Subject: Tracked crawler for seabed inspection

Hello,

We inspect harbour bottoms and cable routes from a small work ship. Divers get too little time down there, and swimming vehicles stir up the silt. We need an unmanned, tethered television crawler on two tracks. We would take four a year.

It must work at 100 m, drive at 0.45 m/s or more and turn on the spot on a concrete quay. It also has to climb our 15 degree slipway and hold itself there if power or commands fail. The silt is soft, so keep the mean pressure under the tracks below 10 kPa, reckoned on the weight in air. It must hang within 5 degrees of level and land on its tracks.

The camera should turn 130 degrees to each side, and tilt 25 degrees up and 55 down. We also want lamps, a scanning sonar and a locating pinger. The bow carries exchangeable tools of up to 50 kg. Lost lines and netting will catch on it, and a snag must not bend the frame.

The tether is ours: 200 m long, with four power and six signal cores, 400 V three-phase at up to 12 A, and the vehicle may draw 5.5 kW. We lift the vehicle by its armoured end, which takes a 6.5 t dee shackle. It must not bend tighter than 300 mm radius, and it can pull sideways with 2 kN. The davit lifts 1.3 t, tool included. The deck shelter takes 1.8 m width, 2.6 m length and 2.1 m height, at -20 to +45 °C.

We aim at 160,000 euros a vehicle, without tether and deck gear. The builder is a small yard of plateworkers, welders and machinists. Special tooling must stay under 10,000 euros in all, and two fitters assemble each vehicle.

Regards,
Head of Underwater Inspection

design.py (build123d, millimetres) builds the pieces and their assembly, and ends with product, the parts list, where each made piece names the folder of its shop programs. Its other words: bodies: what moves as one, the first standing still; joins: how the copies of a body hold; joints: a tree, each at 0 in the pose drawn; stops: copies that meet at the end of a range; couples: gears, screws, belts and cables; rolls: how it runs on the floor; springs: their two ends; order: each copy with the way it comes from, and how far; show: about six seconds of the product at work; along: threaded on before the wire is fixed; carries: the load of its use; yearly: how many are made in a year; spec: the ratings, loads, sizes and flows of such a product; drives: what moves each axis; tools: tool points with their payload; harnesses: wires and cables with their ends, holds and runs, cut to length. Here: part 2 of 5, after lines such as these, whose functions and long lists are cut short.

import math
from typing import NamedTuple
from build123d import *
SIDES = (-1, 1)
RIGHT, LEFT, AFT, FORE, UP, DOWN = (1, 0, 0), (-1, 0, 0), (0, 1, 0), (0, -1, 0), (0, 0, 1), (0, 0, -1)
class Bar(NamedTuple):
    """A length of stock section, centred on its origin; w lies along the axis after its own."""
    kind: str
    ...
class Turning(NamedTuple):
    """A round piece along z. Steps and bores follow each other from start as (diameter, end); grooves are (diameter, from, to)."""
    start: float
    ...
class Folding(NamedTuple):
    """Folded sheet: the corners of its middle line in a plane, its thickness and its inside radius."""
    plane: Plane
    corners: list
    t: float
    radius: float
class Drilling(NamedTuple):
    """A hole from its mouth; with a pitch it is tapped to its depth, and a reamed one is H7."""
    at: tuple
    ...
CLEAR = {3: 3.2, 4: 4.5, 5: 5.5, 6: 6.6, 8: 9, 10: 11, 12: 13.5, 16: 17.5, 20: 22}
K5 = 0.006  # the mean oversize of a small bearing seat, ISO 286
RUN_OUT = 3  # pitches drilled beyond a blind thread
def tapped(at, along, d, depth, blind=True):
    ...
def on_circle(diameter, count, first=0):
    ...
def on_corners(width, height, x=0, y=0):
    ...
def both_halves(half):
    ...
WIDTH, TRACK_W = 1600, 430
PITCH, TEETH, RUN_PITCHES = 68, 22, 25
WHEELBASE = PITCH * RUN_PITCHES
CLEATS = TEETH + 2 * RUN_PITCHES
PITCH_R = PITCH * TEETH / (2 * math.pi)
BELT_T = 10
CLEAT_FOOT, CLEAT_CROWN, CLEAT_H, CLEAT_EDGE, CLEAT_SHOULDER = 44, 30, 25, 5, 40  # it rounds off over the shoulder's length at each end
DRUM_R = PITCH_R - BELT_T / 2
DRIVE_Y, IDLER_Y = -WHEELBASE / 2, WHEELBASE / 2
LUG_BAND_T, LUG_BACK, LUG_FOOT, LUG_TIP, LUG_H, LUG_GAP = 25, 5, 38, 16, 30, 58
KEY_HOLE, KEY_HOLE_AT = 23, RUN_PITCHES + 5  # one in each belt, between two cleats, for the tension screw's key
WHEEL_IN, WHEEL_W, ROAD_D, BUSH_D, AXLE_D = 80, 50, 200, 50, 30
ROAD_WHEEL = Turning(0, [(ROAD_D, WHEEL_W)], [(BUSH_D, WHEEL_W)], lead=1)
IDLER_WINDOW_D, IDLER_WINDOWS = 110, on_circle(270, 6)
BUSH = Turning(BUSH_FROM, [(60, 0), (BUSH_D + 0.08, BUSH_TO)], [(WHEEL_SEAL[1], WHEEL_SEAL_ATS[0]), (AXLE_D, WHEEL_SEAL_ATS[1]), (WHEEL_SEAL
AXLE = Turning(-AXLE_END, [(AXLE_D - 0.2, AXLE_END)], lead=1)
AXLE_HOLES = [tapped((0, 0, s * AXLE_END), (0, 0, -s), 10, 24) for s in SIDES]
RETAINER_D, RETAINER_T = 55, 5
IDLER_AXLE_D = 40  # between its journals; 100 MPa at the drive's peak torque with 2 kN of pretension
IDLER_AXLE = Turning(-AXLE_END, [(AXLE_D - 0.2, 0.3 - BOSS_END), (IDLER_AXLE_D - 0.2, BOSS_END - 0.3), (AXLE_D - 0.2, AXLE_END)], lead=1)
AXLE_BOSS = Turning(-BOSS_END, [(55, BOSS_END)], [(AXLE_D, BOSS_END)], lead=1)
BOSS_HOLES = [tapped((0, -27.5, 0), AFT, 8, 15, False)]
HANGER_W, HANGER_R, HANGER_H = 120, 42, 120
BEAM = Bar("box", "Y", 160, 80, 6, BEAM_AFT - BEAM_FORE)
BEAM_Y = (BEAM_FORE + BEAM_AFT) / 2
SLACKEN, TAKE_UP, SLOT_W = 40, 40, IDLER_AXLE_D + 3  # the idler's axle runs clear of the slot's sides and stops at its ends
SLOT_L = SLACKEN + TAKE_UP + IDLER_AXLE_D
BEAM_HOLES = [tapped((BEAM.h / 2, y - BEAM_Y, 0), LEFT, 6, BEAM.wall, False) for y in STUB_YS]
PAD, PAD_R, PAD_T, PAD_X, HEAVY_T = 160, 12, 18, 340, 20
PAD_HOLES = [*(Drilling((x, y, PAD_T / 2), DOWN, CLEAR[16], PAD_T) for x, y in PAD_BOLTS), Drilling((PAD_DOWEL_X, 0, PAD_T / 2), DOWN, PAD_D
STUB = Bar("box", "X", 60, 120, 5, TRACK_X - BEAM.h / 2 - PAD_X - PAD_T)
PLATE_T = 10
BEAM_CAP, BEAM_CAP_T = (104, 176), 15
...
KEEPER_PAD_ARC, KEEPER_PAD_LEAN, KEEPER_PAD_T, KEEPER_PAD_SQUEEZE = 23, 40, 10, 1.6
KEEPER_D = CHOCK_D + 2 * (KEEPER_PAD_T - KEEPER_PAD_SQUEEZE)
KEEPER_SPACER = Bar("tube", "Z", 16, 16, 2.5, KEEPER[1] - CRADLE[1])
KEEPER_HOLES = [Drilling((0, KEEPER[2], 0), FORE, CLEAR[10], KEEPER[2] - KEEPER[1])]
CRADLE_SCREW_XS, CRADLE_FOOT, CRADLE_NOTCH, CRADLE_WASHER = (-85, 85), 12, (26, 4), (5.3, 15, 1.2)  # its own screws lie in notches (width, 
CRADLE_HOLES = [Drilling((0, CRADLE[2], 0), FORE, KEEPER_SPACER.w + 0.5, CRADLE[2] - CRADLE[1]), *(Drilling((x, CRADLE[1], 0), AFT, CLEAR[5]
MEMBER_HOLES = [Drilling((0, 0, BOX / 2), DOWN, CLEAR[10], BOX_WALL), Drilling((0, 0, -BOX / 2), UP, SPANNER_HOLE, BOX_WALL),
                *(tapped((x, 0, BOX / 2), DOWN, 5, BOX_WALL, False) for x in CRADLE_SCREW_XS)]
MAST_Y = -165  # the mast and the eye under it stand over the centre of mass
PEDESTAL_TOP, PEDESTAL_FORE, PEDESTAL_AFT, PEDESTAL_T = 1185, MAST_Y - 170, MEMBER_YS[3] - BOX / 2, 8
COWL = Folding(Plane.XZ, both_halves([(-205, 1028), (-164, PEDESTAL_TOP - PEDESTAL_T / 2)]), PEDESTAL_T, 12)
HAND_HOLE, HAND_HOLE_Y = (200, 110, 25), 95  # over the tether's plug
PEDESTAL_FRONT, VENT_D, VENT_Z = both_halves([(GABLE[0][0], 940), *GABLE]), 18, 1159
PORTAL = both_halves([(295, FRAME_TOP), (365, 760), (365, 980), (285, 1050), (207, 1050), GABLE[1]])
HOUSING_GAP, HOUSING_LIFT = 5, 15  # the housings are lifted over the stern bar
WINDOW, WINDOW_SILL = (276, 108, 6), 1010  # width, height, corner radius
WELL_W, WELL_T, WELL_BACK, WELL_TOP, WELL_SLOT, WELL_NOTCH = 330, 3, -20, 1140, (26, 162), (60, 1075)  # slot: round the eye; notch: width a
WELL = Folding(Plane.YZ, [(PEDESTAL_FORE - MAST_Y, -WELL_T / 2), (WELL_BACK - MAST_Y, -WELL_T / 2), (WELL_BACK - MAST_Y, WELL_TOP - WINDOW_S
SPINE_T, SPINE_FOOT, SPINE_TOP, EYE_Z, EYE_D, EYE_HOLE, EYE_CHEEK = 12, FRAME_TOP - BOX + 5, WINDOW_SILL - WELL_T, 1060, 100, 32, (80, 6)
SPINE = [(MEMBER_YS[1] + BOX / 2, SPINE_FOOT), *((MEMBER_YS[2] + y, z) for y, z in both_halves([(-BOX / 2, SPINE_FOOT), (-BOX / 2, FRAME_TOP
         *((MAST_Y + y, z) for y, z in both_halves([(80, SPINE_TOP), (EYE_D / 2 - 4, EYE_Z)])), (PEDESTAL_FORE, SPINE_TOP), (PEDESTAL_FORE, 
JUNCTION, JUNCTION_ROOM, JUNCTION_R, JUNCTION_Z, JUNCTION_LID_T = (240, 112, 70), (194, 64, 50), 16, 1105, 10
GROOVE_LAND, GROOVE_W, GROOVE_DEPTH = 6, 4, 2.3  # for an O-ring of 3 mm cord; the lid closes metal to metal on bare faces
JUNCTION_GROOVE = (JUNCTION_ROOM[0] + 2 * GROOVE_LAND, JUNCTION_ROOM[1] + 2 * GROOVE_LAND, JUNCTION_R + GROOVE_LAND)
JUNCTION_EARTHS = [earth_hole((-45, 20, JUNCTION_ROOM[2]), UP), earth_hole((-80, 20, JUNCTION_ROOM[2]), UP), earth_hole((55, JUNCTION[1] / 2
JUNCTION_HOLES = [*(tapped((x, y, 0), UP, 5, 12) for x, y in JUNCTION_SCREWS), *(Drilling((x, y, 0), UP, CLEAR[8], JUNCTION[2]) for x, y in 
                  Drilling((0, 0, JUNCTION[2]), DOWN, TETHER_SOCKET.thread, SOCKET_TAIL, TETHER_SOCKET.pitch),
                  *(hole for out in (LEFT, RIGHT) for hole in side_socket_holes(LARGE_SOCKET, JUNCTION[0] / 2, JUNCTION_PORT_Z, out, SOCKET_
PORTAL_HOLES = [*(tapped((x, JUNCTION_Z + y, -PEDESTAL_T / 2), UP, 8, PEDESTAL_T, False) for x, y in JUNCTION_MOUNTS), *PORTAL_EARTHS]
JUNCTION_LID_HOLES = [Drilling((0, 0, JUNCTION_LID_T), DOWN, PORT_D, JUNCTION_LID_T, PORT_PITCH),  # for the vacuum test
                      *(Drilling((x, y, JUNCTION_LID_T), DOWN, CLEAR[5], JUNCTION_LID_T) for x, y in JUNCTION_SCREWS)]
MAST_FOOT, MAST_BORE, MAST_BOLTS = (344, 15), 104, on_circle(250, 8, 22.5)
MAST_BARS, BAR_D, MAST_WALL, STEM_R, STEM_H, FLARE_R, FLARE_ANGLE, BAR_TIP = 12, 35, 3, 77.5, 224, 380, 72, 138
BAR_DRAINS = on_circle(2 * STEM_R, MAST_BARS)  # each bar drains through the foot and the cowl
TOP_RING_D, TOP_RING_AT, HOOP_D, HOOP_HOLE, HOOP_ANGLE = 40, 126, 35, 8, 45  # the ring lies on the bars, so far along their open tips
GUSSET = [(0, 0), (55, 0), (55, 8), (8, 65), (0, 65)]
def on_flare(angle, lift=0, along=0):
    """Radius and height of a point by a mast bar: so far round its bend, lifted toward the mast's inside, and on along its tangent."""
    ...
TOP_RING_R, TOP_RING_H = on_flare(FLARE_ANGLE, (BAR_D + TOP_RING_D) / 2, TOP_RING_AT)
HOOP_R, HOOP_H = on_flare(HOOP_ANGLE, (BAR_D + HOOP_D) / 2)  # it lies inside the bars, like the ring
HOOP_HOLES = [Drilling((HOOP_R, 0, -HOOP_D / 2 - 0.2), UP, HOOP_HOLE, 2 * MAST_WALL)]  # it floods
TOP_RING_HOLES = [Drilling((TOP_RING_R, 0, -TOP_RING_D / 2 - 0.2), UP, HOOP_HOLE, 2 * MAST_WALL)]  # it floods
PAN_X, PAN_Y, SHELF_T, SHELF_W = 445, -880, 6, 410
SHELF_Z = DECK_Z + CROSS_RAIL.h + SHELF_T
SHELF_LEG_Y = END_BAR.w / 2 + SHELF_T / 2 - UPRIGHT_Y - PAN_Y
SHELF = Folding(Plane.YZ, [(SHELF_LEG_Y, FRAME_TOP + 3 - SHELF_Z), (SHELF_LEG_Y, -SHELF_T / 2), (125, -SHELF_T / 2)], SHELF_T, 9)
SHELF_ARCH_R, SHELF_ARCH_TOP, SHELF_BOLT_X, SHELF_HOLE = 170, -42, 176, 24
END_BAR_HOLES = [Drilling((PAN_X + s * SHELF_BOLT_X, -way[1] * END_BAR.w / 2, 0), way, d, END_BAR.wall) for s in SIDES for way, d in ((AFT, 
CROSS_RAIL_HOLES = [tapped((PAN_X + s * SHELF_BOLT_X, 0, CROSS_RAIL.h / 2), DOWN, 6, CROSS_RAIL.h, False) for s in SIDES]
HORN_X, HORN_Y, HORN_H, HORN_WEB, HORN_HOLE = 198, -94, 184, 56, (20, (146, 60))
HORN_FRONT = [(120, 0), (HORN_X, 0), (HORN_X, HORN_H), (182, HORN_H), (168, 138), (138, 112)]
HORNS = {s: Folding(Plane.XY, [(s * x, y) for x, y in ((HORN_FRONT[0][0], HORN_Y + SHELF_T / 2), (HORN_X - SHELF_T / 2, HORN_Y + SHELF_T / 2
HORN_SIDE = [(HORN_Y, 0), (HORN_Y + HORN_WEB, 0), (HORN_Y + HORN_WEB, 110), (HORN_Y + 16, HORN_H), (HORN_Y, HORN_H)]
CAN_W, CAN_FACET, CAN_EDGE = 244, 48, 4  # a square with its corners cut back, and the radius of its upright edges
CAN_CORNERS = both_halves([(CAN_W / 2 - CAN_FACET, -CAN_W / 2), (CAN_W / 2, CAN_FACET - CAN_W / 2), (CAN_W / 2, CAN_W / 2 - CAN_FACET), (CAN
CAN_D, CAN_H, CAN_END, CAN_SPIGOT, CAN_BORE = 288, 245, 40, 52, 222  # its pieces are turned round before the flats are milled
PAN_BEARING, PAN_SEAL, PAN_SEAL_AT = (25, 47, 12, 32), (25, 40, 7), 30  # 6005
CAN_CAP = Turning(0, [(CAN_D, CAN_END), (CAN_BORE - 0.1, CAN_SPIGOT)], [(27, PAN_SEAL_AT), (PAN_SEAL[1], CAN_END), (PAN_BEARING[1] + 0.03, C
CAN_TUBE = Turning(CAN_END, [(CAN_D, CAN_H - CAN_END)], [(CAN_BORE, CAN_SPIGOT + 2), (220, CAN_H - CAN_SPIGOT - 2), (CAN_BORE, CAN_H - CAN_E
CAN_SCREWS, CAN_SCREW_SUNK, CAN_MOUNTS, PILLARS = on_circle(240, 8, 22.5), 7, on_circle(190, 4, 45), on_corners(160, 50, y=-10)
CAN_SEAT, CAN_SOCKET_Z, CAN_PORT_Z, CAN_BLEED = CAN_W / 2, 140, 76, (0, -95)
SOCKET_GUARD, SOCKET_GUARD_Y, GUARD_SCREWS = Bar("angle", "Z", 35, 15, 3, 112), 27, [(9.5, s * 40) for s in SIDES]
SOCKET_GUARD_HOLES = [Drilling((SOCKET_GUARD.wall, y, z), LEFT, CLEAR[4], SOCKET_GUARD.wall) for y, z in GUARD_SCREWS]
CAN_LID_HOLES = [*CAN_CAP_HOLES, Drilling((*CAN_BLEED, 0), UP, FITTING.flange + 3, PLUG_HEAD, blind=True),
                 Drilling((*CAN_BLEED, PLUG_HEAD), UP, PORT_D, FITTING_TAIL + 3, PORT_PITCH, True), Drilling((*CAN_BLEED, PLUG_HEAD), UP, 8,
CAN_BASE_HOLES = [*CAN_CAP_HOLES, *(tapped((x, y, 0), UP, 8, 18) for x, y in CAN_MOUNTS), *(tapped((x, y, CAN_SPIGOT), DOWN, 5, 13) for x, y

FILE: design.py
CAN_TUBE_HOLES = [*(tapped((x, y, z), way, 6, 15) for z, way in ((CAN_END, UP), (CAN_H - CAN_END, DOWN)) for x, y in CAN_SCREWS),
                  *(Drilling((CAN_SEAT, 0, z), LEFT, socket.thread, 16, socket.pitch) for socket, z in ((SMALL_SOCKET, CAN_SOCKET_Z), (FITTING, CAN_PORT_Z))),
                  *(tapped((CAN_SEAT, SOCKET_GUARD_Y - y, CAN_SOCKET_Z + z), LEFT, 4, 8.2) for y, z in GUARD_SCREWS)]
MODULE, WHEEL_TEETH, PINION_TEETH, BACKLASH, TEETH_FROM, TEETH_TO, GEAR_TOP = 1.5, 66, 22, 0.1, 56, 68, 82
GEAR_CENTRES = MODULE * (WHEEL_TEETH + PINION_TEETH) / 2
PAN_KEY = Key(6, 4, 18, 2.5, 28, 67)  # the low form, DIN 6885-3, for a hollow shaft
PAN_SHAFT_TOP, PAN_SHAFT_BORE, HEAD_Z, HEAD_SCREW_Z, PAN_FLAT = 270, 19, 275, 258, (11.8, 12)  # flat: from the axis, length; the head cable's plug passes the bore
PAN_SHAFT = Turning(20, [(PAN_BEARING[0] + K5, CAN_SPIGOT), (PAN_KEY.shaft - 0.02, GEAR_TOP), (31, CAN_H - CAN_SPIGOT - PRELOAD_WASHER[2]), (PAN_BEARING[0] + K5, CAN_H - 25), (PAN_BEARING[0] - 0.03, PAN_SHAFT_TOP)], [(PAN_SHAFT_BORE, PAN_SHAFT_TOP)])
PAN_WHEEL = Turning(CAN_SPIGOT, [(32, TEETH_FROM - 3), (42, TEETH_FROM), (MODULE * (WHEEL_TEETH + 2), TEETH_TO), (42, GEAR_TOP)], [(PAN_KEY.shaft, GEAR_TOP)], lead=0.3)
# A dowel in the wheel runs in a groove of the base, whose ends stop the head before its cable is wrung; the motor stalls there at its driver's current limit.
# The potentiometer is meshed at 2.5 V with the head facing ahead. The controller learns both stops, and keeps 5 degrees off them
PAN_STOP, STOP_R, STOP_PIN, STOP_GROOVE = 155, 36, (8, 22), (10, 7)  # pin: diameter, length; groove: width, depth
STOP_ARC = PAN_STOP - math.degrees((STOP_GROOVE[0] - STOP_PIN[0]) / 2 / STOP_R)
PAN_WHEEL_HOLES = [Drilling((-STOP_R, 0, TEETH_TO), DOWN, STOP_PIN[0], TEETH_TO - TEETH_FROM, reamed=True)]
PINION_BORE, PINION_HUB, PINION_FLAT, PINION_SCREW_Z = 10, 24, 4, 75
PINION = Turning(TEETH_FROM, [(MODULE * (PINION_TEETH + 2), TEETH_TO), (PINION_HUB, GEAR_TOP)], [(PINION_BORE, GEAR_TOP)], lead=0.3)
PINION_HOLES = [tapped((PINION_HUB / 2, 0, PINION_SCREW_Z), LEFT, 6, 9, False)]
MOTOR_PLATE_Z, MOTOR_PLATE = 88, (204, 4)
MOTOR_Z = MOTOR_PLATE_Z + MOTOR_PLATE[1]
PILLAR = Bar("tube", "Z", 12, 12, 3, MOTOR_PLATE_Z - CAN_SPIGOT)
GEARBOX, GEARMOTOR_SCREWS, POT, POT_SCREWS = (56, 56, 44), on_corners(40, 40), (50, 36), on_circle(38, 2)
HEAD_HUB = Turning(CAN_H + 2, [(56, HEAD_Z)], [(PAN_BEARING[0], PAN_SHAFT_TOP), (PAN_SHAFT_BORE + 1, HEAD_Z)])
HEAD_SCREWS = on_circle(44, 2, 90)
HEAD_HUB_HOLES = [*(tapped((x, y, HEAD_Z), DOWN, 5, 11) for x, y in HEAD_SCREWS), tapped((28, 0, HEAD_SCREW_Z), LEFT, 8, 18, False)]
TILT_Y, TILT_Z, TILT_D, TILT_HALF, HEAD_T = -90, 338, 60, 40, 8  # the axis lies so far forward that the lens looks down past the lid's edge
HEAD_BEND = 12
TILT_SCREWS, TILT_FLANGE_SCREWS = on_circle(40, 4, 45), on_circle(26, 2, 90)
HEAD_TOP = TILT_Z + TILT_D / 2
HEAD_BRACKET = Folding(Plane.XZ, [(-TILT_HALF - HEAD_T / 2, HEAD_TOP), (-TILT_HALF - HEAD_T / 2, HEAD_Z + HEAD_T / 2), (28, HEAD_Z + HEAD_T / 2)], HEAD_T, HEAD_BEND)
HEAD_BRACKET_SIDE = [(-29, HEAD_Z), (29, HEAD_Z), (29, 305), *((TILT_Y + y, TILT_Z + z) for y, z in ((12, TILT_D / 2), (-12, TILT_D / 2), (-TILT_D / 2, 12), (-TILT_D / 2, -12), (-10, -33))), (-29, 305)]
HEAD_BRACKET_HOLES = [*(Drilling((x, y, HEAD_Z), UP, CLEAR[5], HEAD_T) for x, y in HEAD_SCREWS),
                      *(Drilling((-TILT_HALF - HEAD_T, TILT_Y + y, TILT_Z + z), RIGHT, CLEAR[5], HEAD_T) for y, z in TILT_SCREWS)]
CAMERA_BACK, CAMERA_D, CAMERA_L, CAMERA_SCREWS = 51, 44, 36, on_circle(28, 2, 90)
TILT_BRACKET_W = 44
TILT_BRACKET = Folding(Plane.XY, [(-22, 1.5 * HEAD_T - CAMERA_BACK), (TILT_HALF + HEAD_T / 2, 1.5 * HEAD_T - CAMERA_BACK), (TILT_HALF + HEAD_T / 2, 18)], HEAD_T, HEAD_BEND)
TILT_BRACKET_HOLES = [*(Drilling((TILT_HALF + HEAD_T, y, z), LEFT, CLEAR[5], HEAD_T) for y, z in TILT_FLANGE_SCREWS),
                      *(Drilling((x, HEAD_T - CAMERA_BACK, z), AFT, CLEAR[4], HEAD_T) for x, z in CAMERA_SCREWS)]
ARM_L, ARM_W, ARM_DROOP, ARM_HUB = 185, 24, 17, 60
LAMP_SPOTS = [(s * ARM_L * math.cos(math.radians(ARM_DROOP)), -ARM_L * math.sin(math.radians(ARM_DROOP))) for s in SIDES]
LAMP_D, LAMP_L = 30, 26
LAMP_ARM_HOLES = [Drilling((x, y, HEAD_T), DOWN, CLEAR[4], HEAD_T) for x, y in [*LAMP_SPOTS, *CAMERA_SCREWS]]


# ==== Sketches and features that several pieces share

ACROSS = {"X": Plane.YZ, "Y": Plane.ZX, "Z": Plane.XY}
ON_BASE = (Align.CENTER, Align.CENTER, Align.MIN)
UNDER_TOP = (Align.CENTER, Align.CENTER, Align.MAX)


def flank(turning, inside=False):
    """The outer or inner line of a turned piece as (radius, z), with a lead-in on each edge that stands out; a slight step is a ramp."""
    rows, way = (turning.bores or [(0, turning.steps[-1][1])], -1) if inside else (turning.steps, 1)
    points, start = [], turning.start
    for k, (d, end) in enumerate(rows):
        for z, other, inward in ((start, k - 1, 1), (end, k + 1, -1)):
            rise = way * (d - rows[other][0]) / 2 if 0 <= other < len(rows) else math.inf
            lead = min(turning.lead, rise / 2) if d and rise > 0 else 0
            if lead and rise < 0.6:
                points.append((d / 2, z + inward))
            else:
                points += [(d / 2 - way * lead, z), (d / 2, z + inward * lead)][::inward] if lead else [(d / 2, z)]
        start = end
    return points


def half_section(turning):
    with BuildSketch(Plane.XZ) as section:
        Polygon(*flank(turning), *reversed(flank(turning, True)), align=None)
        for d, start, end in turning.grooves:
            with Locations((d / 2, start)):
                Rectangle(10, end - start, align=Align.MIN, mode=Mode.SUBTRACT)
    return section.sketch


def fold_section(folding):
    with BuildSketch(folding.plane) as section:
        with BuildLine():
            FilletPolyline(*folding.corners, radius=folding.radius + folding.t / 2)
        trace(line_width=folding.t)
    return section.sketch


def tap_drill(hole):
    return round(hole.d - hole.pitch + 0.001, 1)


def hole_shape(hole):
    r, core, point = hole.d / 2, tap_drill(hole) / 2, hole.depth + RUN_OUT * hole.pitch
    mouth = [(hole.sink / 2, 0), (r, hole.sink / 2 - r)] if hole.sink else [(r, 0)]
    bottom = [(core, hole.depth), (core, point), (0, point + core / math.tan(math.radians(59)))] if hole.pitch and hole.blind else [(0, hole.depth)]
    with BuildPart() as shape:
        with BuildSketch(Plane.XZ):
            Polygon((0, 0), *mouth, (r, hole.depth), *bottom, align=None)
        revolve(axis=Axis.Z)
    return Plane(hole.at, z_dir=hole.along) * shape.part


def drill(holes):
    if holes:
        add([hole_shape(hole) for hole in holes], mode=Mode.SUBTRACT)


def pierce(spots, d):
    with Locations(*spots):
        Circle(d / 2, mode=Mode.SUBTRACT)


def key_seat(key):
    with BuildSketch(Plane.YZ.offset(key.floor)) as seat:
        with Locations((0, key.z)):
            SlotOverall(key.length, key.w, rotation=90)
    return seat.sketch


def cut_keyway(key, start, end):
    with Locations((0, 0, start)):
        Box(key.roof, key.w, end - start, align=(Align.MIN, Align.CENTER, Align.MIN), mode=Mode.SUBTRACT)


def turned(turning, holes=(), keys=()):
    with BuildPart() as piece:
        revolve(half_section(turning), Axis.Z)
        for key in keys:
            extrude(key_seat(key), key.h, mode=Mode.SUBTRACT)
        drill(holes)
    return piece.part


def sawn(bar, holes=()):
    with BuildPart() as piece:
        with BuildSketch(ACROSS[bar.axis]):
            if bar.kind == "angle":
                Polygon((0, 0), (bar.w, 0), (bar.w, bar.wall), (bar.wall, bar.wall), (bar.wall, bar.h), (0, bar.h), align=None)
            elif bar.kind == "tube":
                Circle(bar.w / 2)
                Circle(bar.w / 2 - bar.wall, mode=Mode.SUBTRACT)
            else:
                Rectangle(bar.w, bar.h)
                if bar.kind == "box":
                    Rectangle(bar.w - 2 * bar.wall, bar.h - 2 * bar.wall, mode=Mode.SUBTRACT)
        extrude(amount=bar.length / 2, both=True)
        drill(holes)
    return piece.part


def ring(bore, outside, width, align=Align.CENTER):
    with BuildPart() as piece:
        Cylinder(outside / 2, width, align=align)
        Hole(bore / 2)
    return piece.part


def pierced_band(radius, t, width, count, d):
    """A rolled band of this inside radius with a row of holes; its seam lies on -y, between two of them."""
    with BuildPart() as piece:
        Cylinder(radius + t, width)
        Hole(radius)
        drill([Drilling((x, y, 0), (x, y, 0), d, 3 * t) for x, y in on_circle(2 * (radius - t), count, 180 / count - 90)])
    return piece.part


def outline_plate(corners, t):
    with BuildPart() as piece:
        with BuildSketch():
            Polygon(*corners, align=None)
        extrude(amount=t / 2, both=True)
    return piece.part


def dish_line(d, crown, knuckle, under=0, steps=2):
    """Points (radius, z) from the pole to the rim of a dished head that stands on z = 0, so far under its outer face."""
    centre = d / 2 - knuckle
    turn = math.asin(centre / (crown - knuckle)) if centre else math.pi / 4
    drop = (crown - knuckle) * math.cos(turn)
    over_crown = [turn * k / steps for k in range(steps)]
    over_knuckle = [turn + (math.pi / 2 - turn) * k / steps for k in range(steps + 1)]
    return [*(((crown - under) * math.sin(a), (crown - under) * math.cos(a) - drop) for a in over_crown),
            *((centre + (knuckle - under) * math.sin(a), (knuckle - under) * math.cos(a)) for a in over_knuckle)]


def dished(d, crown, knuckle, t, hole=0):
    outer, inner = dish_line(d, crown, knuckle), dish_line(d, crown, knuckle, t)
    with BuildPart() as piece:
        with BuildSketch(Plane.XZ):
            with BuildLine():
                for line in (outer, inner):
                    for arc in (line[::2],) if crown == knuckle else (line[:3], line[2:]):
                        ThreePointArc(*arc)
                Line(outer[0], inner[0])
                Line(outer[-1], inner[-1])
            make_face()
        revolve(axis=Axis.Z)
        if hole:
            Hole(hole / 2)
    return piece.part


def tooth_gaps(teeth, module=MODULE, angle=20, shift=0, backlash=BACKLASH):
    """The gaps between involute teeth, with a gap on +x; each flank is the arc through three points of its involute."""
    pressure, pitch_r = math.radians(angle), module * teeth / 2
    base, root, tip = pitch_r * math.cos(pressure), pitch_r + (shift - 1.25) * module, pitch_r + (shift + 1.2) * module
    width = module * (math.pi / 2 - 2 * shift * math.tan(pressure)) + backlash

    def point(r, side):
        roll = math.acos(min(base / r, 1))
        half = width / (2 * pitch_r) + math.tan(roll) - roll - math.tan(pressure) + pressure
        return (r * math.cos(half), side * r * math.sin(half))

    with BuildSketch() as gap:
        with BuildLine():
            for side in SIDES:
                ThreePointArc(*(point(r, side) for r in (max(base, root), pitch_r, tip)))
                if root < base:
                    Line(point(root, side), point(base, side))
            for r in (root, tip):
                Line(point(r, -1), point(r, 1))
        make_face()
    with BuildSketch() as gaps:
        with PolarLocations(0, teeth):
            add(gap.sketch)
    return gaps.sketch


# ==== Tracks

def on_belt(pitches):
    """A place on the belt's pitch line, counted aft from the top of the sprocket; z points out of the loop."""
    half, along = divmod(pitches, CLEATS / 2)
    run, wrap = min(along, RUN_PITCHES), max(along - RUN_PITCHES, 0)
    return Rot(180 * half, 0, 0) * Pos(0, DRIVE_Y + run * PITCH, 0) * Rot(-360 * wrap / TEETH, 0, 0) * Pos(0, 0, PITCH_R)


def make_belt_strip():
    with BuildPart() as piece:
        with BuildSketch(Plane.YZ):
            SlotCenterToCenter(WHEELBASE, 2 * (DRUM_R + BELT_T))
            SlotCenterToCenter(WHEELBASE, 2 * DRUM_R, mode=Mode.SUBTRACT)
        extrude(amount=TRACK_W / 2, both=True)
        with BuildSketch(Plane(on_belt(KEY_HOLE_AT))):
            Circle(KEY_HOLE / 2)
        extrude(amount=BELT_T, both=True, mode=Mode.SUBTRACT)
    return piece.part


def make_cleat():
    with BuildPart() as piece:
        with BuildSketch(Plane.YZ) as section:
            Polygon(*both_halves([(CLEAT_FOOT / 2, 0), (CLEAT_CROWN / 2, CLEAT_H)]), align=None)
            fillet(section.vertices().group_by(Axis.Y)[-1], CLEAT_EDGE)
        extrude(amount=TRACK_W / 2, both=True)
        with BuildSketch(Plane.XZ):
            with BuildLine():
                shoulder = TangentArc((TRACK_W / 2 - CLEAT_SHOULDER, CLEAT_H), (TRACK_W / 2, 2), tangent=RIGHT)
                Polyline(shoulder @ 1, (TRACK_W, 2), (TRACK_W, 2 * CLEAT_H), shoulder @ 0)
            make_face()
            mirror(about=Plane.YZ)
        extrude(amount=CLEAT_FOOT, both=True, mode=Mode.SUBTRACT)
    return piece.part


def make_lug_band():
    with BuildPart() as lug:
        with BuildSketch(Plane.YZ):
            Polygon(*both_halves([(LUG_TIP / 2, -LUG_H), (LUG_FOOT / 2, -LUG_BACK), (LUG_FOOT / 2, -LUG_BACK / 2)]), align=None)
        extrude(amount=LUG_BAND_T / 2, both=True)
    with BuildPart() as piece:
        with BuildSketch(Plane.YZ):
            SlotCenterToCenter(WHEELBASE, 2 * DRUM_R)
            SlotCenterToCenter(WHEELBASE, 2 * (DRUM_R - LUG_BACK), mode=Mode.SUBTRACT)
        extrude(amount=LUG_BAND_T / 2, both=True)
        with Locations(*(on_belt(k + 0.5) * Pos(0, 0, -BELT_T / 2) for k in range(CLEATS))):
            add(lug.part)
    return piece.part


# ==== Track frames and wheels

def make_track_beam():
    with BuildPart() as piece:
        add(sawn(BEAM, BEAM_HOLES))
        with BuildSketch(Plane.YZ):
            with Locations((IDLER_Y - BEAM_Y + (TAKE_UP - SLACKEN) / 2, 0)):
                SlotOverall(SLOT_L, SLOT_W)
        extrude(amount=BEAM.h, both=True, mode=Mode.SUBTRACT)
    return piece.part


def make_beam_stub():
    return sawn(STUB, flood_holes(STUB))


def make_beam_cap():
    with BuildPart() as piece:
        with BuildSketch():
            RectangleRounded(*BEAM_CAP, 5)
            pierce([(0, TENSION_Z)], RECOIL_NUT[1] + 2)
        extrude(amount=BEAM_CAP_T / 2, both=True)
        drill(BEAM_CAP_HOLES)
    return piece.part


def make_pad():
    with BuildPart() as piece:
        with BuildSketch():
            RectangleRounded(PAD, PAD, PAD_R)
        extrude(amount=PAD_T / 2, both=True)
        drill(PAD_HOLES)
    return piece.part


def drive_plate_outline(bore):
    with BuildSketch() as outline:
        Circle(DRIVE_PLATE_R)
        neck = [(30, 130), (DRIVE_ARM - PAD / 2, PAD / 2), (DRIVE_ARM + PAD / 2, PAD / 2)]
        Polygon(*((x, -y) for x, y in neck), *reversed(neck), align=None)
        fillet(outline.vertices().group_by(Axis.X)[-1], PAD_R)
        pierce([(0, 0)], bore)
    return outline.sketch


def make_drive_plate():
    with BuildPart() as piece:
        extrude(drive_plate_outline(PILOT_D), PAD_T / 2, both=True)
        drill(DRIVE_PLATE_HOLES)
    return piece.part


def make_wheel_hanger():
    with BuildPart() as piece:
        with BuildSketch():
            Circle(HANGER_R)
            Polygon(*both_halves([(HANGER_R - 2, -10), (HANGER_W / 2, HANGER_H)]), align=None)
            pierce([(0, 0)], AXLE_BOSS.steps[0][0] + 0.4)
        extrude(amount=PLATE_T / 2, both=True)
    return piece.part


def make_axle_boss():
    return turned(AXLE_BOSS, BOSS_HOLES)


def make_rail_post():
    return outline_plate(RAIL_POST, PLATE_T)


def make_rail_bearer():
    return sawn(RAIL_BEARER, BEARER_HOLES)


def make_slide_rail():
    slots = [(0, y) for y in RAIL_SLOT_YS]
    with BuildPart() as piece:
        add(sawn(SLIDE_RAIL, SLIDE_RAIL_HOLES[1:-1]))
        with BuildSketch(Plane.XY.offset(SLIDE_RAIL.w / 2)):
            with Locations(*slots):
                SlotCenterToCenter(RAIL_SLOT_TRAVEL, RAIL_SINK, rotation=90)
        extrude(amount=-(RAIL_SINK - CLEAR[5]) / 2, taper=45, mode=Mode.SUBTRACT)
        with BuildSketch():
            with Locations(*slots):
                SlotCenterToCenter(RAIL_SLOT_TRAVEL, CLEAR[5], rotation=90)
        extrude(amount=SLIDE_RAIL.w, both=True, mode=Mode.SUBTRACT)
    return piece.part


def make_axle():
    return turned(AXLE, AXLE_HOLES)


def make_idler_axle():
    return turned(IDLER_AXLE, AXLE_HOLES)


def make_wheel_bush():
    return turned(BUSH)


def make_road_wheel():
    return turned(ROAD_WHEEL)


def make_idler_wheel():
    with BuildPart() as piece:
        with BuildSketch():
            Circle(DRUM_R)
            pierce([(0, 0)], BUSH_D)
            pierce(IDLER_WINDOWS, IDLER_WINDOW_D)
        extrude(amount=WHEEL_W)
    return piece.part


def make_wheel_retainer():
    return ring(CLEAR[10], RETAINER_D, RETAINER_T)


def make_idler_spacer():
    return turned(IDLER_SPACER)


def make_tension_block():
    with BuildPart() as piece:
        with BuildSketch(Plane.YZ):
            Rectangle(BLOCK.length, BLOCK.w)
            pierce([(-BLOCK_Y, 0)], IDLER_AXLE_D)
            pierce([(TENSION_NUT_Y - BLOCK_Y, TENSION_Z)], TENSION_NUT_D)
        extrude(amount=BLOCK.h / 2, both=True)
        drill(BLOCK_HOLES)
    return piece.part


def make_tension_nut():
    return turned(TENSION_NUT, TENSION_NUT_HOLES)


def make_recoil_seat():
    with BuildPart() as piece:
        with BuildSketch():
            RectangleRounded(*BEAM_CAP, 5)
            pierce([(0, TENSION_Z)], RECOIL_DISC[0])
            pierce(SEAT_SCREWS, CLEAR[8])
        extrude(amount=RECOIL_SEAT_T)
    return piece.part


def make_key_guide():
    return turned(KEY_GUIDE)


def make_recoil_sleeve():
    return turned(RECOIL_SLEEVE)


# ==== Sprockets and drives

def make_sprocket_ring():
    with BuildSketch() as tooth:
        with BuildLine():
            left, right = ([(height, side * half) for height, half in TOOTH_FLANK] for side in SIDES)
            ThreePointArc(*left)
            ThreePointArc(*right)
            Line(left[-1], right[-1])
            Polyline(left[0], *((TOOTH_ROOT[0] - 2, side * TOOTH_ROOT[1]) for side in SIDES), right[0])
        make_face()
    with BuildPart() as piece:
        with BuildSketch():
            Circle(DRUM_R + TOOTH_ROOT[0])
            with PolarLocations(DRUM_R, TEETH, 90):
                add(tooth.sketch)
            pierce([(0, 0)], BARREL_D + 0.4)
        extrude(amount=RING_T / 2, both=True)
    return piece.part


def make_sprocket_disc():
    with BuildPart() as piece:
        with BuildSketch():
            Circle(DRUM_R)
            pierce([(0, 0)], DISC_BORE)
            pierce(DISC_WINDOWS, DISC_WINDOW_D)
        extrude(amount=DISC_T / 2, both=True)
    return piece.part


def make_sprocket_rim():
    return pierced_band(DRUM_R - RIM_T, RIM_T, RIM_W, TEETH, MUD_HOLE)


def make_sprocket_barrel():
    return ring(BARREL_D - 2 * RIM_T, BARREL_D, BARREL_L)


def make_sprocket_web():
    with BuildPart() as piece:
        with BuildSketch():
            Circle(BARREL_D / 2 - RIM_T - 0.2)
            pierce([(0, 0)], HUB_D + 0.4)
            pierce(WEB_WINDOWS, WEB_WINDOW_D)
        extrude(amount=WEB_T / 2, both=True)
    return piece.part


def make_sprocket_hub():
    with BuildPart() as piece:
        revolve(half_section(HUB), Axis.Z)
        with PolarLocations(0, 2):
            cut_keyway(SPROCKET_KEY, HUB_FROM, HUB_TO)
        drill(PULLER_HOLES)
    return piece.part


def make_drive_lid():
    with BuildPart() as piece:
        revolve(half_section(DRIVE_LID), Axis.Z)
        with BuildSketch():
            RectangleRounded(*LID_FLANGE)
        extrude(amount=CASE_AT, mode=Mode.INTERSECT)
        drill(LID_HOLES)
    return piece.part


def make_end_shield():
    return turned(END_SHIELD, SHIELD_HOLES)

def make_motor_case():
    return turned(MOTOR_CASE, CASE_HOLES)


def make_bearing_cartridge():
    return turned(CARTRIDGE, CARTRIDGE_HOLES)


def make_seal_cover():
    return turned(SEAL_COVER, COVER_HOLES)


def make_output_shaft():
    with BuildPart() as piece:
        revolve(half_section(OUTPUT_SHAFT), Axis.Z)
        extrude(tooth_gaps(*SPLINE, SPLINE_PLAY), SPLINE_END, mode=Mode.SUBTRACT)
        for turn in (0, 180):
            extrude(key_seat(SPROCKET_KEY).rotate(Axis.Z, turn), SPROCKET_KEY.h, mode=Mode.SUBTRACT)
        drill(DRAW_HOLES)
    return piece.part


def make_rotor_shaft():
    return turned(ROTOR_SHAFT, keys=(BRAKE_KEY, SUN_KEY))


# ==== Frame

def make_cross_beam():
    return sawn(CROSS_BEAM, CROSS_BEAM_HOLES)


def make_post():
    return sawn(POST, POST_HOLES)


def make_top_rail():
    return sawn(TOP_RAIL, flood_holes(TOP_RAIL))


def make_bow_rail():
    return sawn(LOW_RAIL, BOW_RAIL_HOLES)


def make_middle_rail():
    return sawn(LOW_RAIL, flood_holes(LOW_RAIL))


def make_stern_rail():
    return sawn(LOW_RAIL, STERN_RAIL_HOLES)


def make_cross_member():
    return sawn(CROSS_MEMBER, MEMBER_HOLES)


def make_upright():
    return sawn(UPRIGHT, UPRIGHT_HOLES)


def make_low_member():
    with BuildPart() as piece:
        add(sawn(LOW_MEMBER, LOW_MEMBER_HOLES))
        with BuildSketch(Plane.XZ):
            with Locations(LOW_SLOT_AT):
                SlotOverall(*LOW_SLOT)
        extrude(amount=-LOW_MEMBER.wall, mode=Mode.SUBTRACT)
    return piece.part


def make_bow_strip():
    return sawn(BOW_STRIP, BOW_STRIP_HOLES)


def make_end_bar():
    return sawn(END_BAR, END_BAR_HOLES)


def make_bow_plate():
    width, length, t = BOW_PLATE
    with BuildPart() as piece:
        with BuildSketch() as outline:
            Rectangle(width, length)
            fillet(outline.vertices().group_by(Axis.Y)[-1], 40)
            with Locations((0, BOW_SLOT_Y)):
                SlotOverall(*BOW_SLOT, mode=Mode.SUBTRACT)
        extrude(amount=t)
    return piece.part


def make_cross_rail():
    return sawn(CROSS_RAIL, CROSS_RAIL_HOLES)


def make_side_guard():
    with BuildPart() as piece:
        with BuildLine():
            FilletPolyline(*GUARD_PATH, radius=GUARD_BEND)
        with BuildSketch(Plane(GUARD_PATH[0], z_dir=RIGHT)):
            Circle(GUARD_D / 2)
            Circle(GUARD_D / 2 - GUARD_WALL, mode=Mode.SUBTRACT)
        sweep()
    return piece.part


def cut_tie_slots(*places):
    with Locations(*places), GridLocations(TIE_SLOT[2], 0, 2, 1):
        SlotOverall(TIE_SLOT[1], TIE_SLOT[0], rotation=90, mode=Mode.SUBTRACT)


def make_outrigger():
    with BuildPart() as piece:
        with BuildSketch():
            Polygon(*OUTRIGGER, align=None)
            with Locations(OUTRIGGER_TIE), PolarLocations(PLATE_T, 2, 90 + OUTRIGGER_TIE_SLOPE):
                Circle(PLATE_T / 2, mode=Mode.SUBTRACT)
        extrude(amount=PLATE_T / 2, both=True)
    return piece.part


def make_tie_plate():
    width, length, t = TIE_PLATE
    with BuildPart() as piece:
        with BuildSketch():
            with Locations((0, length / 2 - TIE_EDGE)):
                RectangleRounded(width, length, 5)
            cut_tie_slots(*((k * TIE_LANE, 0) for k in (-1, 0, 1)))
        extrude(amount=t)
    return piece.part


def make_deck():
    width, length, t = DECK
    with BuildPart() as piece:
        with BuildSketch():
            RectangleRounded(width, length, 10)
            pierce([(FLOAT_X - DECK_X + x, FLOAT_Y - DECK_Y + y) for x, y in SADDLE_BOLTS], CLEAR[10])
        extrude(amount=t / 2, both=True)
    return piece.part


def keel_outline(bore):
    with BuildSketch() as outline:
        Polygon(*KEEL, align=None)
        pierce([(0, 0)], bore)
    return outline.sketch


def make_keel():
    with BuildPart() as piece:
        extrude(keel_outline(KEEL_HOLE), HEAVY_T / 2, both=True)
        drill(KEEL_HOLES)
    return piece.part


def make_cable_tray():
    width, length, t = CABLE_TRAY
    with BuildPart() as piece:
        with BuildSketch():
            RectangleRounded(width, length, 10)
            cut_tie_slots(*((s * x, y) for s in SIDES for x in (POWER_SOCKET_AT, SIGNAL_SOCKET_AT) for y in TIE_YS))
        extrude(amount=t / 2, both=True)
    return piece.part


def make_ballast_bar():
    return sawn(BALLAST, BALLAST_HOLES)


def make_tool_beam():
    return sawn(TOOL_BEAM)


def make_tool_cheek():
    with BuildPart() as piece:
        with BuildSketch():
            with Locations((TOOL_Y + TOOL_BEAM.w / 2 + UPRIGHT_Y, 0)):
                Rectangle(*TOOL_CHEEK, align=(Align.MIN, Align.CENTER))
            pierce([(0, z) for z in TOOL_PIN_ZS], UPRIGHT_HOLES[0].d)
        extrude(amount=TOOL_T / 2, both=True)
    return piece.part


def make_tool_pad():
    with BuildPart() as piece:
        with BuildSketch() as outline:
            Polygon(*TOOL_PAD, align=None)
            fillet(outline.vertices(), 12)
            pierce(TOOL_PAD_HOLES, CLEAR[10])
        extrude(amount=TOOL_T / 2, both=True)
    return piece.part


def make_tool_tine():
    with BuildPart() as piece:
        add(outline_plate(TINE, TINE_T))
        drill(TINE_HOLES)
    return piece.part


def make_tine_cheek():
    with BuildPart() as piece:
        with BuildSketch() as outline:
            Polygon(*TINE_CHEEK, align=None)
            fillet(outline.vertices(), 10)
            Rectangle(TOOL_BEAM.w + 0.6, NOSE_H, align=(Align.CENTER, Align.MIN), mode=Mode.SUBTRACT)
        extrude(amount=TOOL_T / 2, both=True)
        drill(TINE_CHEEK_HOLES)
    return piece.part


def make_tine_nose():
    with BuildPart() as piece:
        with BuildSketch():
            RectangleRounded(2 * TINE_OUT, NOSE_H, TOOL_T)
        extrude(amount=TOOL_T)
    return piece.part


def make_tine_pin():
    return turned(TINE_PIN)


def make_shear_pin():
    return turned(SHEAR_PIN)


def make_tool_pin():
    return turned(TOOL_PIN)


def make_oil_tray():
    width, length, t = OIL_TRAY
    with BuildPart() as piece:
        with BuildSketch():
            RectangleRounded(width, length, 15)
            pierce(OIL_TRAY_BOLTS, 6)
            pierce([*((x, y + OIL_Y - OIL_TRAY_Y) for x, y in OIL_SCREWS), (0, PINGER_Y - OIL_TRAY_Y)], CLEAR[8])
        extrude(amount=t / 2, both=True)
    return piece.part


def make_compensator_cover():
    return dished(OIL_COVER_D, OIL_COVER_CROWN, OIL_COVER_KNUCKLE, OIL_COVER_T, CLEAR[8])


def make_pinger_post():
    return turned(PINGER_POST, PINGER_POST_HOLES)


# ==== Floats

def make_float_shell():
    return ring(FLOAT_D - 2 * FLOAT_T, FLOAT_D, FLOAT_L)


def make_float_head():
    return dished(FLOAT_D, HEAD_CROWN, HEAD_KNUCKLE, FLOAT_T)


def make_float_stiffener():
    return ring(STIFFENER_BORE, FLOAT_D - 2 * FLOAT_T - 0.4, FLOAT_T)


def make_float_band():
    return ring(FLOAT_D, FLOAT_D + 2 * SEAM_BAND_T, SEAM_BAND_W)


def make_float_liner():
    return ring(FLOAT_D, FLOAT_D + 2 * LINER_T, LINER_W)


def make_hood():
    with BuildPart() as piece:
        extrude(fold_section(HOOD), HOOD_L / 2, both=True)
        with Locations(*HOOD_BOLTS):
            Hole(CLEAR[10] / 2)
    return piece.part


def make_saddle():
    with BuildPart() as piece:
        extrude(fold_section(HOOD), HOOD_L / 2, both=True)
        with Locations(*HOOD_BOLTS, *SADDLE_BOLTS):
            Hole(CLEAR[10] / 2)
    return piece.part


# ==== Dry housings

def make_housing_tube():
    return turned(HOUSING_TUBE, TUBE_HOLES)


def make_housing_dome():
    return dished(HOUSING_D, HOUSING_D / 2, HOUSING_D / 2, DOME_T)


def make_closure():
    return turned(CLOSURE, CLOSURE_HOLES)


def all_feet(*units):
    return [foot for unit in units for place in unit.places for foot in unit.feet(*place)]


def tray(units, holes, foot_play):
    with BuildPart() as piece:
        extrude(fold_section(TRAY), TRAY_W / 2, both=True)
        with BuildSketch(Plane.XZ):
            Circle(HOUSING_BORE / 2 - foot_play)
        extrude(amount=TRAY_L + TRAY_T, mode=Mode.INTERSECT)
        with Locations(*all_feet(*units)):
            Hole(CLEAR[4] / 2)
        drill([*holes, *(Drilling((x, 0, z), FORE, CLEAR[6], TRAY_T) for x, z in TRAY_SCREWS)])
    return piece.part


def spacer_holes(board):
    return [tapped((x, y, TRAY_TOP), DOWN, 3, TRAY_T, False) for x, y in all_feet(board)]


POWER_TRAY_HOLES, CONTROL_TRAY_HOLES = [*spacer_holes(BRAKE_BOARD), *PROBE_HOLES, TRAY_EARTH], [*spacer_holes(CONTROL_BOARD), *PROBE_HOLES]
POWER_TRAY_HOLES += [Drilling((x, y, TRAY_TOP), DOWN, CLEAR[8], TRAY_T) for x, y in PLUNGER_SPOTS]


def make_power_tray():
    return tray(POWER_UNITS, POWER_TRAY_HOLES, 2)


def under_tray(radius, bore=0):
    with BuildPart() as piece:
        with BuildSketch():
            Circle(radius)
            if bore:
                pierce([(0, 0)], bore)
            with Locations((0, TRAY_TOP - TRAY_T)):
                Rectangle(TRAY_W, HOUSING_BORE, align=(Align.CENTER, Align.MAX), mode=Mode.INTERSECT)
        extrude(amount=HEAVY_T / 2, both=True)
    return piece.part


def make_heat_bridge():
    return under_tray(HEAT_BRIDGE_R)


def make_gap_pad():
    return under_tray(HEAT_BRIDGE_R + GAP_PAD_T, 2 * HEAT_BRIDGE_R)


def make_plunger_post():
    return turned(PLUNGER_POST, PLUNGER_POST_HOLES)


def make_control_tray():
    return tray(CONTROL_UNITS, CONTROL_TRAY_HOLES, 1)


def bare_board(board):
    with BuildPart() as piece:
        with BuildSketch():
            Rectangle(board.w, board.length)
            pierce(board.feet(), CLEAR[3])
        extrude(amount=board.h)
    return piece.part


def make_brake_board():
    return bare_board(BRAKE_BOARD)


def make_control_board():
    return bare_board(CONTROL_BOARD)


def chock_outline(width, bottom, top, seat):
    with BuildSketch() as outline:
        with Locations((0, (bottom + top) / 2)):
            Rectangle(width, top - bottom)
        pierce([(s * HOUSING_X, 0) for s in SIDES], seat)
    return outline.sketch


def make_housing_cradle():
    with BuildPart() as piece:
        with BuildSketch():
            add(chock_outline(*CRADLE, CHOCK_D))
            with Locations(*((x, CRADLE[1] + CRADLE_FOOT) for x in CRADLE_SCREW_XS)):
                RectangleRounded(CRADLE_NOTCH[0], CHOCK_D / 2, CRADLE_NOTCH[1], align=(Align.CENTER, Align.MIN), mode=Mode.SUBTRACT)
        extrude(amount=CHOCK_T / 2, both=True)
        drill(CRADLE_HOLES)
    return piece.part


def make_housing_clamp():
    with BuildPart() as piece:
        extrude(chock_outline(*KEEPER, KEEPER_D), HEAVY_T / 2, both=True)
        drill(KEEPER_HOLES)
    return piece.part


def make_clamp_pad():
    with BuildPart() as piece:
        with BuildSketch(Plane.XZ.rotated((0, 0, -90 - KEEPER_PAD_ARC / 2))):
            with Locations(((KEEPER_D - KEEPER_PAD_T) / 2, 0)):
                Rectangle(KEEPER_PAD_T, HEAVY_T)
        revolve(axis=Axis.Z, revolution_arc=KEEPER_PAD_ARC)
    return piece.part


def make_clamp_spacer():
    return sawn(KEEPER_SPACER)


# ==== Pedestal, junction box and mast

def make_pedestal_cowl():
    with BuildPart() as piece:
        for y in (PEDESTAL_FORE, PEDESTAL_AFT):
            extrude(fold_section(COWL), MAST_Y - y)
        with BuildSketch(Plane.XY.offset(PEDESTAL_TOP)):
            for holes, d in (([(0, 0)], MAST_BORE), (MAST_BOLTS, CLEAR[12]), (BAR_DRAINS, DRAIN_D)):
                with Locations(*holes):
                    Circle(d / 2)
            with Locations((0, HAND_HOLE_Y - MAST_Y)):
                RectangleRounded(*HAND_HOLE)
        extrude(amount=-PEDESTAL_T, mode=Mode.SUBTRACT)
    return piece.part


def make_pedestal_front():
    with BuildPart() as piece:
        with BuildSketch():
            Polygon(*PEDESTAL_FRONT, align=None)
            pierce([(s * HOUSING_X, HOUSING_Z) for s in SIDES], HOUSING_D + 2 * HOUSING_GAP)
            with Locations((0, WINDOW_SILL + WINDOW[1] / 2)):
                RectangleRounded(*WINDOW, mode=Mode.SUBTRACT)
            pierce([(0, VENT_Z)], VENT_D)
        extrude(amount=PEDESTAL_T / 2, both=True)
    return piece.part


def make_window_well():
    with BuildPart() as piece:
        extrude(fold_section(WELL), WELL_W / 2, both=True)
        with BuildSketch():
            RectangleRounded(*WELL_SLOT, WELL_T)
        extrude(amount=-WELL_T, mode=Mode.SUBTRACT)
        with BuildSketch(Plane.XZ):
            with Locations((0, WELL_TOP - WINDOW_SILL)):
                SlotOverall(2 * (WELL_TOP - WELL_NOTCH[1]), WELL_NOTCH[0], rotation=90)
        extrude(amount=MAST_Y - WELL_BACK - WELL_T, mode=Mode.SUBTRACT)
    return piece.part


def make_pedestal_portal():
    room = HOUSING_D / 2 + HOUSING_GAP
    with BuildPart() as piece:
        with BuildSketch():
            Polygon(*PORTAL, align=None)
            with Locations((0, HOUSING_Z + HOUSING_LIFT / 2)):
                RectangleRounded(2 * (HOUSING_X + room), 2 * room + HOUSING_LIFT, room, mode=Mode.SUBTRACT)
            with Locations((0, FRAME_TOP)):
                Rectangle(2 * RAIL_X - BOX, 2 * BOX, mode=Mode.SUBTRACT)
            pierce([(0, JUNCTION_Z)], TETHER_SOCKET.flange + 8)
        extrude(amount=PEDESTAL_T / 2, both=True)
        drill(PORTAL_HOLES)
    return piece.part


def make_lifting_spine():
    with BuildPart() as piece:
        with BuildSketch():
            Polygon(*SPINE, align=None)
            with Locations((MAST_Y, EYE_Z)):
                Circle(EYE_D / 2)
            pierce([(MAST_Y, EYE_Z)], EYE_HOLE)
        extrude(amount=SPINE_T / 2, both=True)
    return piece.part


def make_eye_cheek():
    return ring(EYE_HOLE, *EYE_CHEEK)


def junction_lid_outline():
    with BuildSketch() as outline:
        Rectangle(*JUNCTION[:2])
        with Locations(*on_corners(*JUNCTION[:2])):
            RectangleRounded(36, 36, 9, mode=Mode.SUBTRACT)
    return outline.sketch


def make_junction_lid():
    with BuildPart() as piece:
        extrude(junction_lid_outline(), JUNCTION_LID_T)
        drill(JUNCTION_LID_HOLES)
    return piece.part


def make_junction_box():
    with BuildPart() as piece:
        Box(*JUNCTION, align=ON_BASE)
        with BuildSketch():
            RectangleRounded(*JUNCTION_ROOM[:2], JUNCTION_R)
        extrude(amount=JUNCTION_ROOM[2], mode=Mode.SUBTRACT)
        with BuildSketch():
            length, width, radius = JUNCTION_GROOVE
            RectangleRounded(length + GROOVE_W, width + GROOVE_W, radius + GROOVE_W / 2)
            RectangleRounded(length - GROOVE_W, width - GROOVE_W, radius - GROOVE_W / 2, mode=Mode.SUBTRACT)
        extrude(amount=GROOVE_DEPTH, mode=Mode.SUBTRACT)
        drill([*JUNCTION_HOLES, *JUNCTION_EARTHS])
    return piece.part


def make_mast_foot():
    side, t = MAST_FOOT
    with BuildPart() as piece:
        with BuildSketch():
            RectangleRounded(side, side, 25)
            pierce([(0, 0)], MAST_BORE)
            pierce(MAST_BOLTS, CLEAR[12])
            pierce(BAR_DRAINS, DRAIN_D)
        extrude(amount=t)
    return piece.part


def make_mast_bar():
    with BuildPart() as piece:
        with BuildLine(Plane.XZ):
            Line((STEM_R, 0), on_flare(0))
            ThreePointArc(on_flare(0), on_flare(FLARE_ANGLE / 2), on_flare(FLARE_ANGLE))
            Line(on_flare(FLARE_ANGLE), on_flare(FLARE_ANGLE, along=BAR_TIP))
        with BuildSketch():
            with Locations((STEM_R, 0)):
                Circle(BAR_D / 2)
                Circle(BAR_D / 2 - MAST_WALL, mode=Mode.SUBTRACT)
        sweep()
    return piece.part


def half_hoop(radius, d, holes):
    with BuildPart() as piece:
        Torus(radius, d / 2)
        Torus(radius, d / 2 - MAST_WALL, mode=Mode.SUBTRACT)
        drill(holes)
        split(bisect_by=Plane.YZ)
    return piece.part


def make_mast_ring():
    return half_hoop(TOP_RING_R, TOP_RING_D, TOP_RING_HOLES)


def make_mast_hoop():
    return half_hoop(HOOP_R, HOOP_D, HOOP_HOLES)


def make_mast_gusset():
    return outline_plate(GUSSET, PEDESTAL_T)


# ==== Camera unit

def make_camera_shelf():
    with BuildPart() as piece:
        extrude(fold_section(SHELF), SHELF_W / 2, both=True)
        with BuildSketch():
            Circle(SHELF_HOLE / 2)
            with Locations(*CAN_MOUNTS):
                Circle(CLEAR[8] / 2)
            with Locations(*((s * SHELF_BOLT_X, MEMBER_YS[0] - PAN_Y) for s in SIDES)):
                Circle(CLEAR[6] / 2)
        extrude(amount=-SHELF_T, mode=Mode.SUBTRACT)
        with BuildSketch(Plane.XZ.offset(-SHELF_LEG_Y)):
            with Locations((0, SHELF_ARCH_TOP - SHELF_ARCH_R)):
                Circle(SHELF_ARCH_R)
            with Locations(*((s * SHELF_BOLT_X, END_BAR_Z - SHELF_Z) for s in SIDES)):
                Circle(CLEAR[8] / 2)
        extrude(amount=SHELF_T, both=True, mode=Mode.SUBTRACT)
    return piece.part

def make_shelf_cheek(side):
    with BuildPart() as piece:
        extrude(fold_section(HORNS[1]), HORN_H, dir=UP)
        for plane, outline in ((Plane.XZ, HORN_FRONT), (Plane.YZ, HORN_SIDE)):
            with BuildSketch(plane):
                Polygon(*outline, align=None)
            extrude(amount=SHELF_W, mode=Mode.INTERSECT)
        if side < 0:
            d, (x, z) = HORN_HOLE
            drill([Drilling((x, HORN_Y, z), AFT, d, SHELF_T)])
            mirror(about=Plane.YZ, mode=Mode.REPLACE)
    return piece.part


def faceted(turning, holes=()):
    with BuildPart() as piece:
        revolve(half_section(turning), Axis.Z)
        with BuildSketch() as outline:
            Polygon(*CAN_CORNERS, align=None)
            fillet(outline.vertices(), CAN_EDGE)
        extrude(amount=CAN_H, mode=Mode.INTERSECT)
        drill(holes)
    return piece.part


def make_can_base():
    with BuildPart() as piece:
        add(faceted(CAN_CAP))
        with BuildSketch(Plane.XY.offset(CAN_SPIGOT)):
            with BuildLine(mode=Mode.PRIVATE) as way:
                CenterArc((0, 0), STOP_R, 180 - STOP_ARC, 2 * STOP_ARC)
            SlotArc(way.wire(), STOP_GROOVE[0])
        extrude(amount=-STOP_GROOVE[1], mode=Mode.SUBTRACT)
        drill(CAN_BASE_HOLES)
    return piece.part


def make_can_lid():
    return faceted(CAN_CAP, CAN_LID_HOLES)


def make_can_tube():
    return faceted(CAN_TUBE, CAN_TUBE_HOLES)


def make_socket_guard():
    return sawn(SOCKET_GUARD, SOCKET_GUARD_HOLES)


def make_pan_shaft():
    with BuildPart() as piece:
        revolve(half_section(PAN_SHAFT), Axis.Z)
        extrude(key_seat(PAN_KEY), PAN_KEY.h, mode=Mode.SUBTRACT)
        with BuildSketch(Plane.YZ.offset(PAN_FLAT[0])):
            with Locations((0, HEAD_SCREW_Z)):
                Rectangle(PAN_BEARING[0], PAN_FLAT[1])
        extrude(amount=PAN_BEARING[0], mode=Mode.SUBTRACT)
    return piece.part


def make_pan_wheel():
    with BuildPart() as piece:
        revolve(half_section(PAN_WHEEL), Axis.Z)
        extrude(tooth_gaps(WHEEL_TEETH), GEAR_TOP, mode=Mode.SUBTRACT)
        cut_keyway(PAN_KEY, CAN_SPIGOT, GEAR_TOP)
        drill(PAN_WHEEL_HOLES)
    return piece.part


def make_pan_pinion():
    with BuildPart() as piece:
        revolve(half_section(PINION), Axis.Z)
        extrude(tooth_gaps(PINION_TEETH), GEAR_TOP, mode=Mode.SUBTRACT)
        drill(PINION_HOLES)
    return piece.part


def make_motor_plate():
    d, t = MOTOR_PLATE
    with BuildPart() as piece:
        with BuildSketch():
            Circle(d / 2)
            pierce([(0, 0)], PAN_BEARING[1] + 3)
            pierce([(0, s * GEAR_CENTRES) for s in SIDES], 20.2)
            pierce([*PILLARS, *((x, y + GEAR_CENTRES) for x, y in GEARMOTOR_SCREWS)], CLEAR[5])
            pierce([(x, y - GEAR_CENTRES) for x, y in POT_SCREWS], CLEAR[4])
        extrude(amount=t)
    return piece.part


def make_pillar():
    return sawn(PILLAR)


def make_head_hub():
    return turned(HEAD_HUB, HEAD_HUB_HOLES)


def make_head_bracket():
    with BuildPart() as piece:
        extrude(fold_section(HEAD_BRACKET), CAN_D / 2, both=True)
        with BuildSketch(Plane.YZ):
            Polygon(*HEAD_BRACKET_SIDE, align=None)
        extrude(amount=CAN_D / 2, both=True, mode=Mode.INTERSECT)
        with Locations((0, 0, HEAD_Z)):
            Hole(SHELF_HOLE / 2)
        drill(HEAD_BRACKET_HOLES)
    return piece.part


def make_tilt_bracket():
    with BuildPart() as piece:
        extrude(fold_section(TILT_BRACKET), TILT_BRACKET_W / 2, both=True)
        drill(TILT_BRACKET_HOLES)
    return piece.part


def make_lamp_arm():
    with BuildPart() as piece:
        with BuildSketch():
            Circle(ARM_HUB / 2)
            for side, (x, y) in zip(SIDES, LAMP_SPOTS):
                with Locations((x / 2, y / 2)):
                    SlotCenterToCenter(ARM_L, ARM_W, rotation=-side * ARM_DROOP)
        extrude(amount=HEAD_T)
        drill(LAMP_ARM_HOLES)
    return piece.part


# ==== Standard parts

CAP_HEADS = {3: (5.5, 2.5), 4: (7, 3), 5: (8.5, 4), 6: (10, 5), 8: (13, 6), 10: (16, 8), 12: (18, 10), 20: (30, 17)}  # ISO 4762: head, key
HEXAGONS = {8: (13, 5.3, 6.8), 10: (16, 6.4, 8.4), 12: (18, 7.5, 10.8), 16: (24, 10, 14.8)}  # ISO 4017, 4032: flats, head, nut


def hexagon(flats, z=0):
    with BuildSketch(Plane.XY.offset(z)) as outline:
        RegularPolygon(flats / 2, 6, major_radius=False)
    return outline.sketch


def make_cap_screw(d, length):
    head, key = CAP_HEADS[d]
    with BuildPart() as piece:
        Cylinder(head / 2, d, align=ON_BASE)
        Cylinder(d / 2, length, align=UNDER_TOP)
        extrude(hexagon(key, d), -0.55 * d, mode=Mode.SUBTRACT)
    return piece.part


def make_bolt(d, length):
    with BuildPart() as piece:
        extrude(hexagon(HEXAGONS[d][0]), HEXAGONS[d][1])
        Cylinder(d / 2, length, align=UNDER_TOP)
    return piece.part


def make_lock_nut(d):
    flats, _, height = HEXAGONS[d]
    with BuildPart() as piece:
        extrude(hexagon(flats), height)
        with Locations((0, 0, height)):
            Cone(0.47 * flats, 0.4 * flats, 0.3 * d, align=ON_BASE)
        Hole(d / 2)
    return piece.part


def make_e_clip(groove, outside, t):
    with BuildPart() as piece:
        with BuildSketch():
            Circle(outside / 2)
            pierce([(0, 0)], groove)
            Rectangle(outside, 0.85 * groove, align=(Align.MAX, Align.CENTER), mode=Mode.SUBTRACT)
        extrude(amount=t)
    return piece.part


def make_countersunk_screw(d, length):
    with BuildPart() as piece:
        Cylinder(d / 2, length, align=UNDER_TOP)
        Cone(d / 2, 1.12 * d, 0.62 * d, align=UNDER_TOP)
        extrude(hexagon(0.6 * d), -0.44 * d, mode=Mode.SUBTRACT)
    return piece.part


def make_set_screw(d, length):
    with BuildPart() as piece:
        Cylinder(d / 2, length, align=UNDER_TOP)
        extrude(hexagon(d / 2), -0.58 * d, mode=Mode.SUBTRACT)
    return piece.part


def make_rod(d, length):
    with BuildPart() as piece:
        Cylinder(d / 2, length, align=UNDER_TOP)
    return piece.part


def make_dowel(d, length):
    return turned(Turning(0, [(d, length)], lead=d / 10))


def make_key(key):
    with BuildPart() as piece:
        with BuildSketch(Plane.YZ):
            SlotOverall(key.length, key.w, rotation=90)
        extrude(amount=key.h)
    return piece.part


def make_o_ring(bore, cord):
    with BuildPart() as piece:
        Torus((bore + cord) / 2, cord / 2)
    return piece.part


def race_line(width, shoulder, play=0):
    return [(shoulder + 2 * play, width / 4 - play), (shoulder + 1.5 + 2 * play, 3 * width / 4 + play), (shoulder + 2 * play, width)]


def make_inner_ring(bore, outside, width, shoulder):
    return turned(Turning(0, race_line(width, shoulder), [(bore, width)], lead=0))


def make_outer_ring(bore, outside, width, shoulder):
    return turned(Turning(0, [(outside, width)], race_line(width, shoulder, 0.05), lead=0))


def make_taper_ring(cup):
    """The cup, or the cone with its rollers; the cone's back face lies on z = 0, and the cup's at the bearing's width."""
    bore, outside, width = TAPER_BEARING
    seat, gap = (outside / 2, 0.04) if cup else (bore / 2, 0)
    front = [(seat, width - CUP_W)] if cup else [(seat, 0), (39, 0), (39, 2)]
    with BuildPart() as piece:
        with BuildSketch(Plane.XZ):
            Polygon(*front, (45.3 + gap, width - CUP_W), (40.3 + gap, width), (seat, width), align=None)
        revolve(axis=Axis.Z)
    return piece.part


def make_cable_bush():
    with BuildPart() as piece:
        revolve(half_section(CABLE_BUSH), Axis.Z)
        Box(SHELF_HOLE, 0.4, 4 * SHELF_T, align=(Align.MIN, Align.CENTER, Align.CENTER), mode=Mode.SUBTRACT)
    return piece.part


def make_lip_seal(bore, outside, width):
    with BuildPart() as piece:
        with BuildSketch(Plane.XZ):
            Polygon((bore / 2 + 1, 0), (outside / 2 + 0.1, 0), (outside / 2 + 0.1, width), (outside / 2 - 2, width), (outside / 2 - 2, 2),
                    (bore / 2 + 3, 2), (bore / 2 + 2, width - 1), (bore / 2 - 0.3, width - 2), align=None)
        revolve(axis=Axis.Z)
    return piece.part


def make_recoil_spring():
    """The discs at their fitted height, rim to rim and bore to bore; drawn in one"""
    bore, outside, t, _ = RECOIL_DISC
    height, land = RECOIL_L / RECOIL_DISCS, 1
    with BuildPart() as piece:
        with BuildSketch(Plane.XZ):
            for k in range(RECOIL_DISCS):
                low, high = (outside / 2, bore / 2)[::(-1) ** k]
                flat = math.copysign(land, high - low)
                corners = [(low, 0), (low + flat, 0), (high, height - t), (high, height), (high - flat, height), (low, t)]
                with Locations((0, k * height)):
                    Polygon(*corners[::-(-1) ** k], align=None)
        revolve(axis=Axis.Z)
    return piece.part


def make_shaft_nut(thread, outside, width, pitch):
    with BuildPart() as piece:
        with BuildSketch():
            Circle(outside / 2)
            pierce([(0, 0)], thread)
            with PolarLocations(outside / 2, 4):
                Rectangle(6, 7, mode=Mode.SUBTRACT)
        extrude(amount=width)
    return piece.part


# ==== Bought units

STATOR_SHRINK = 0.1
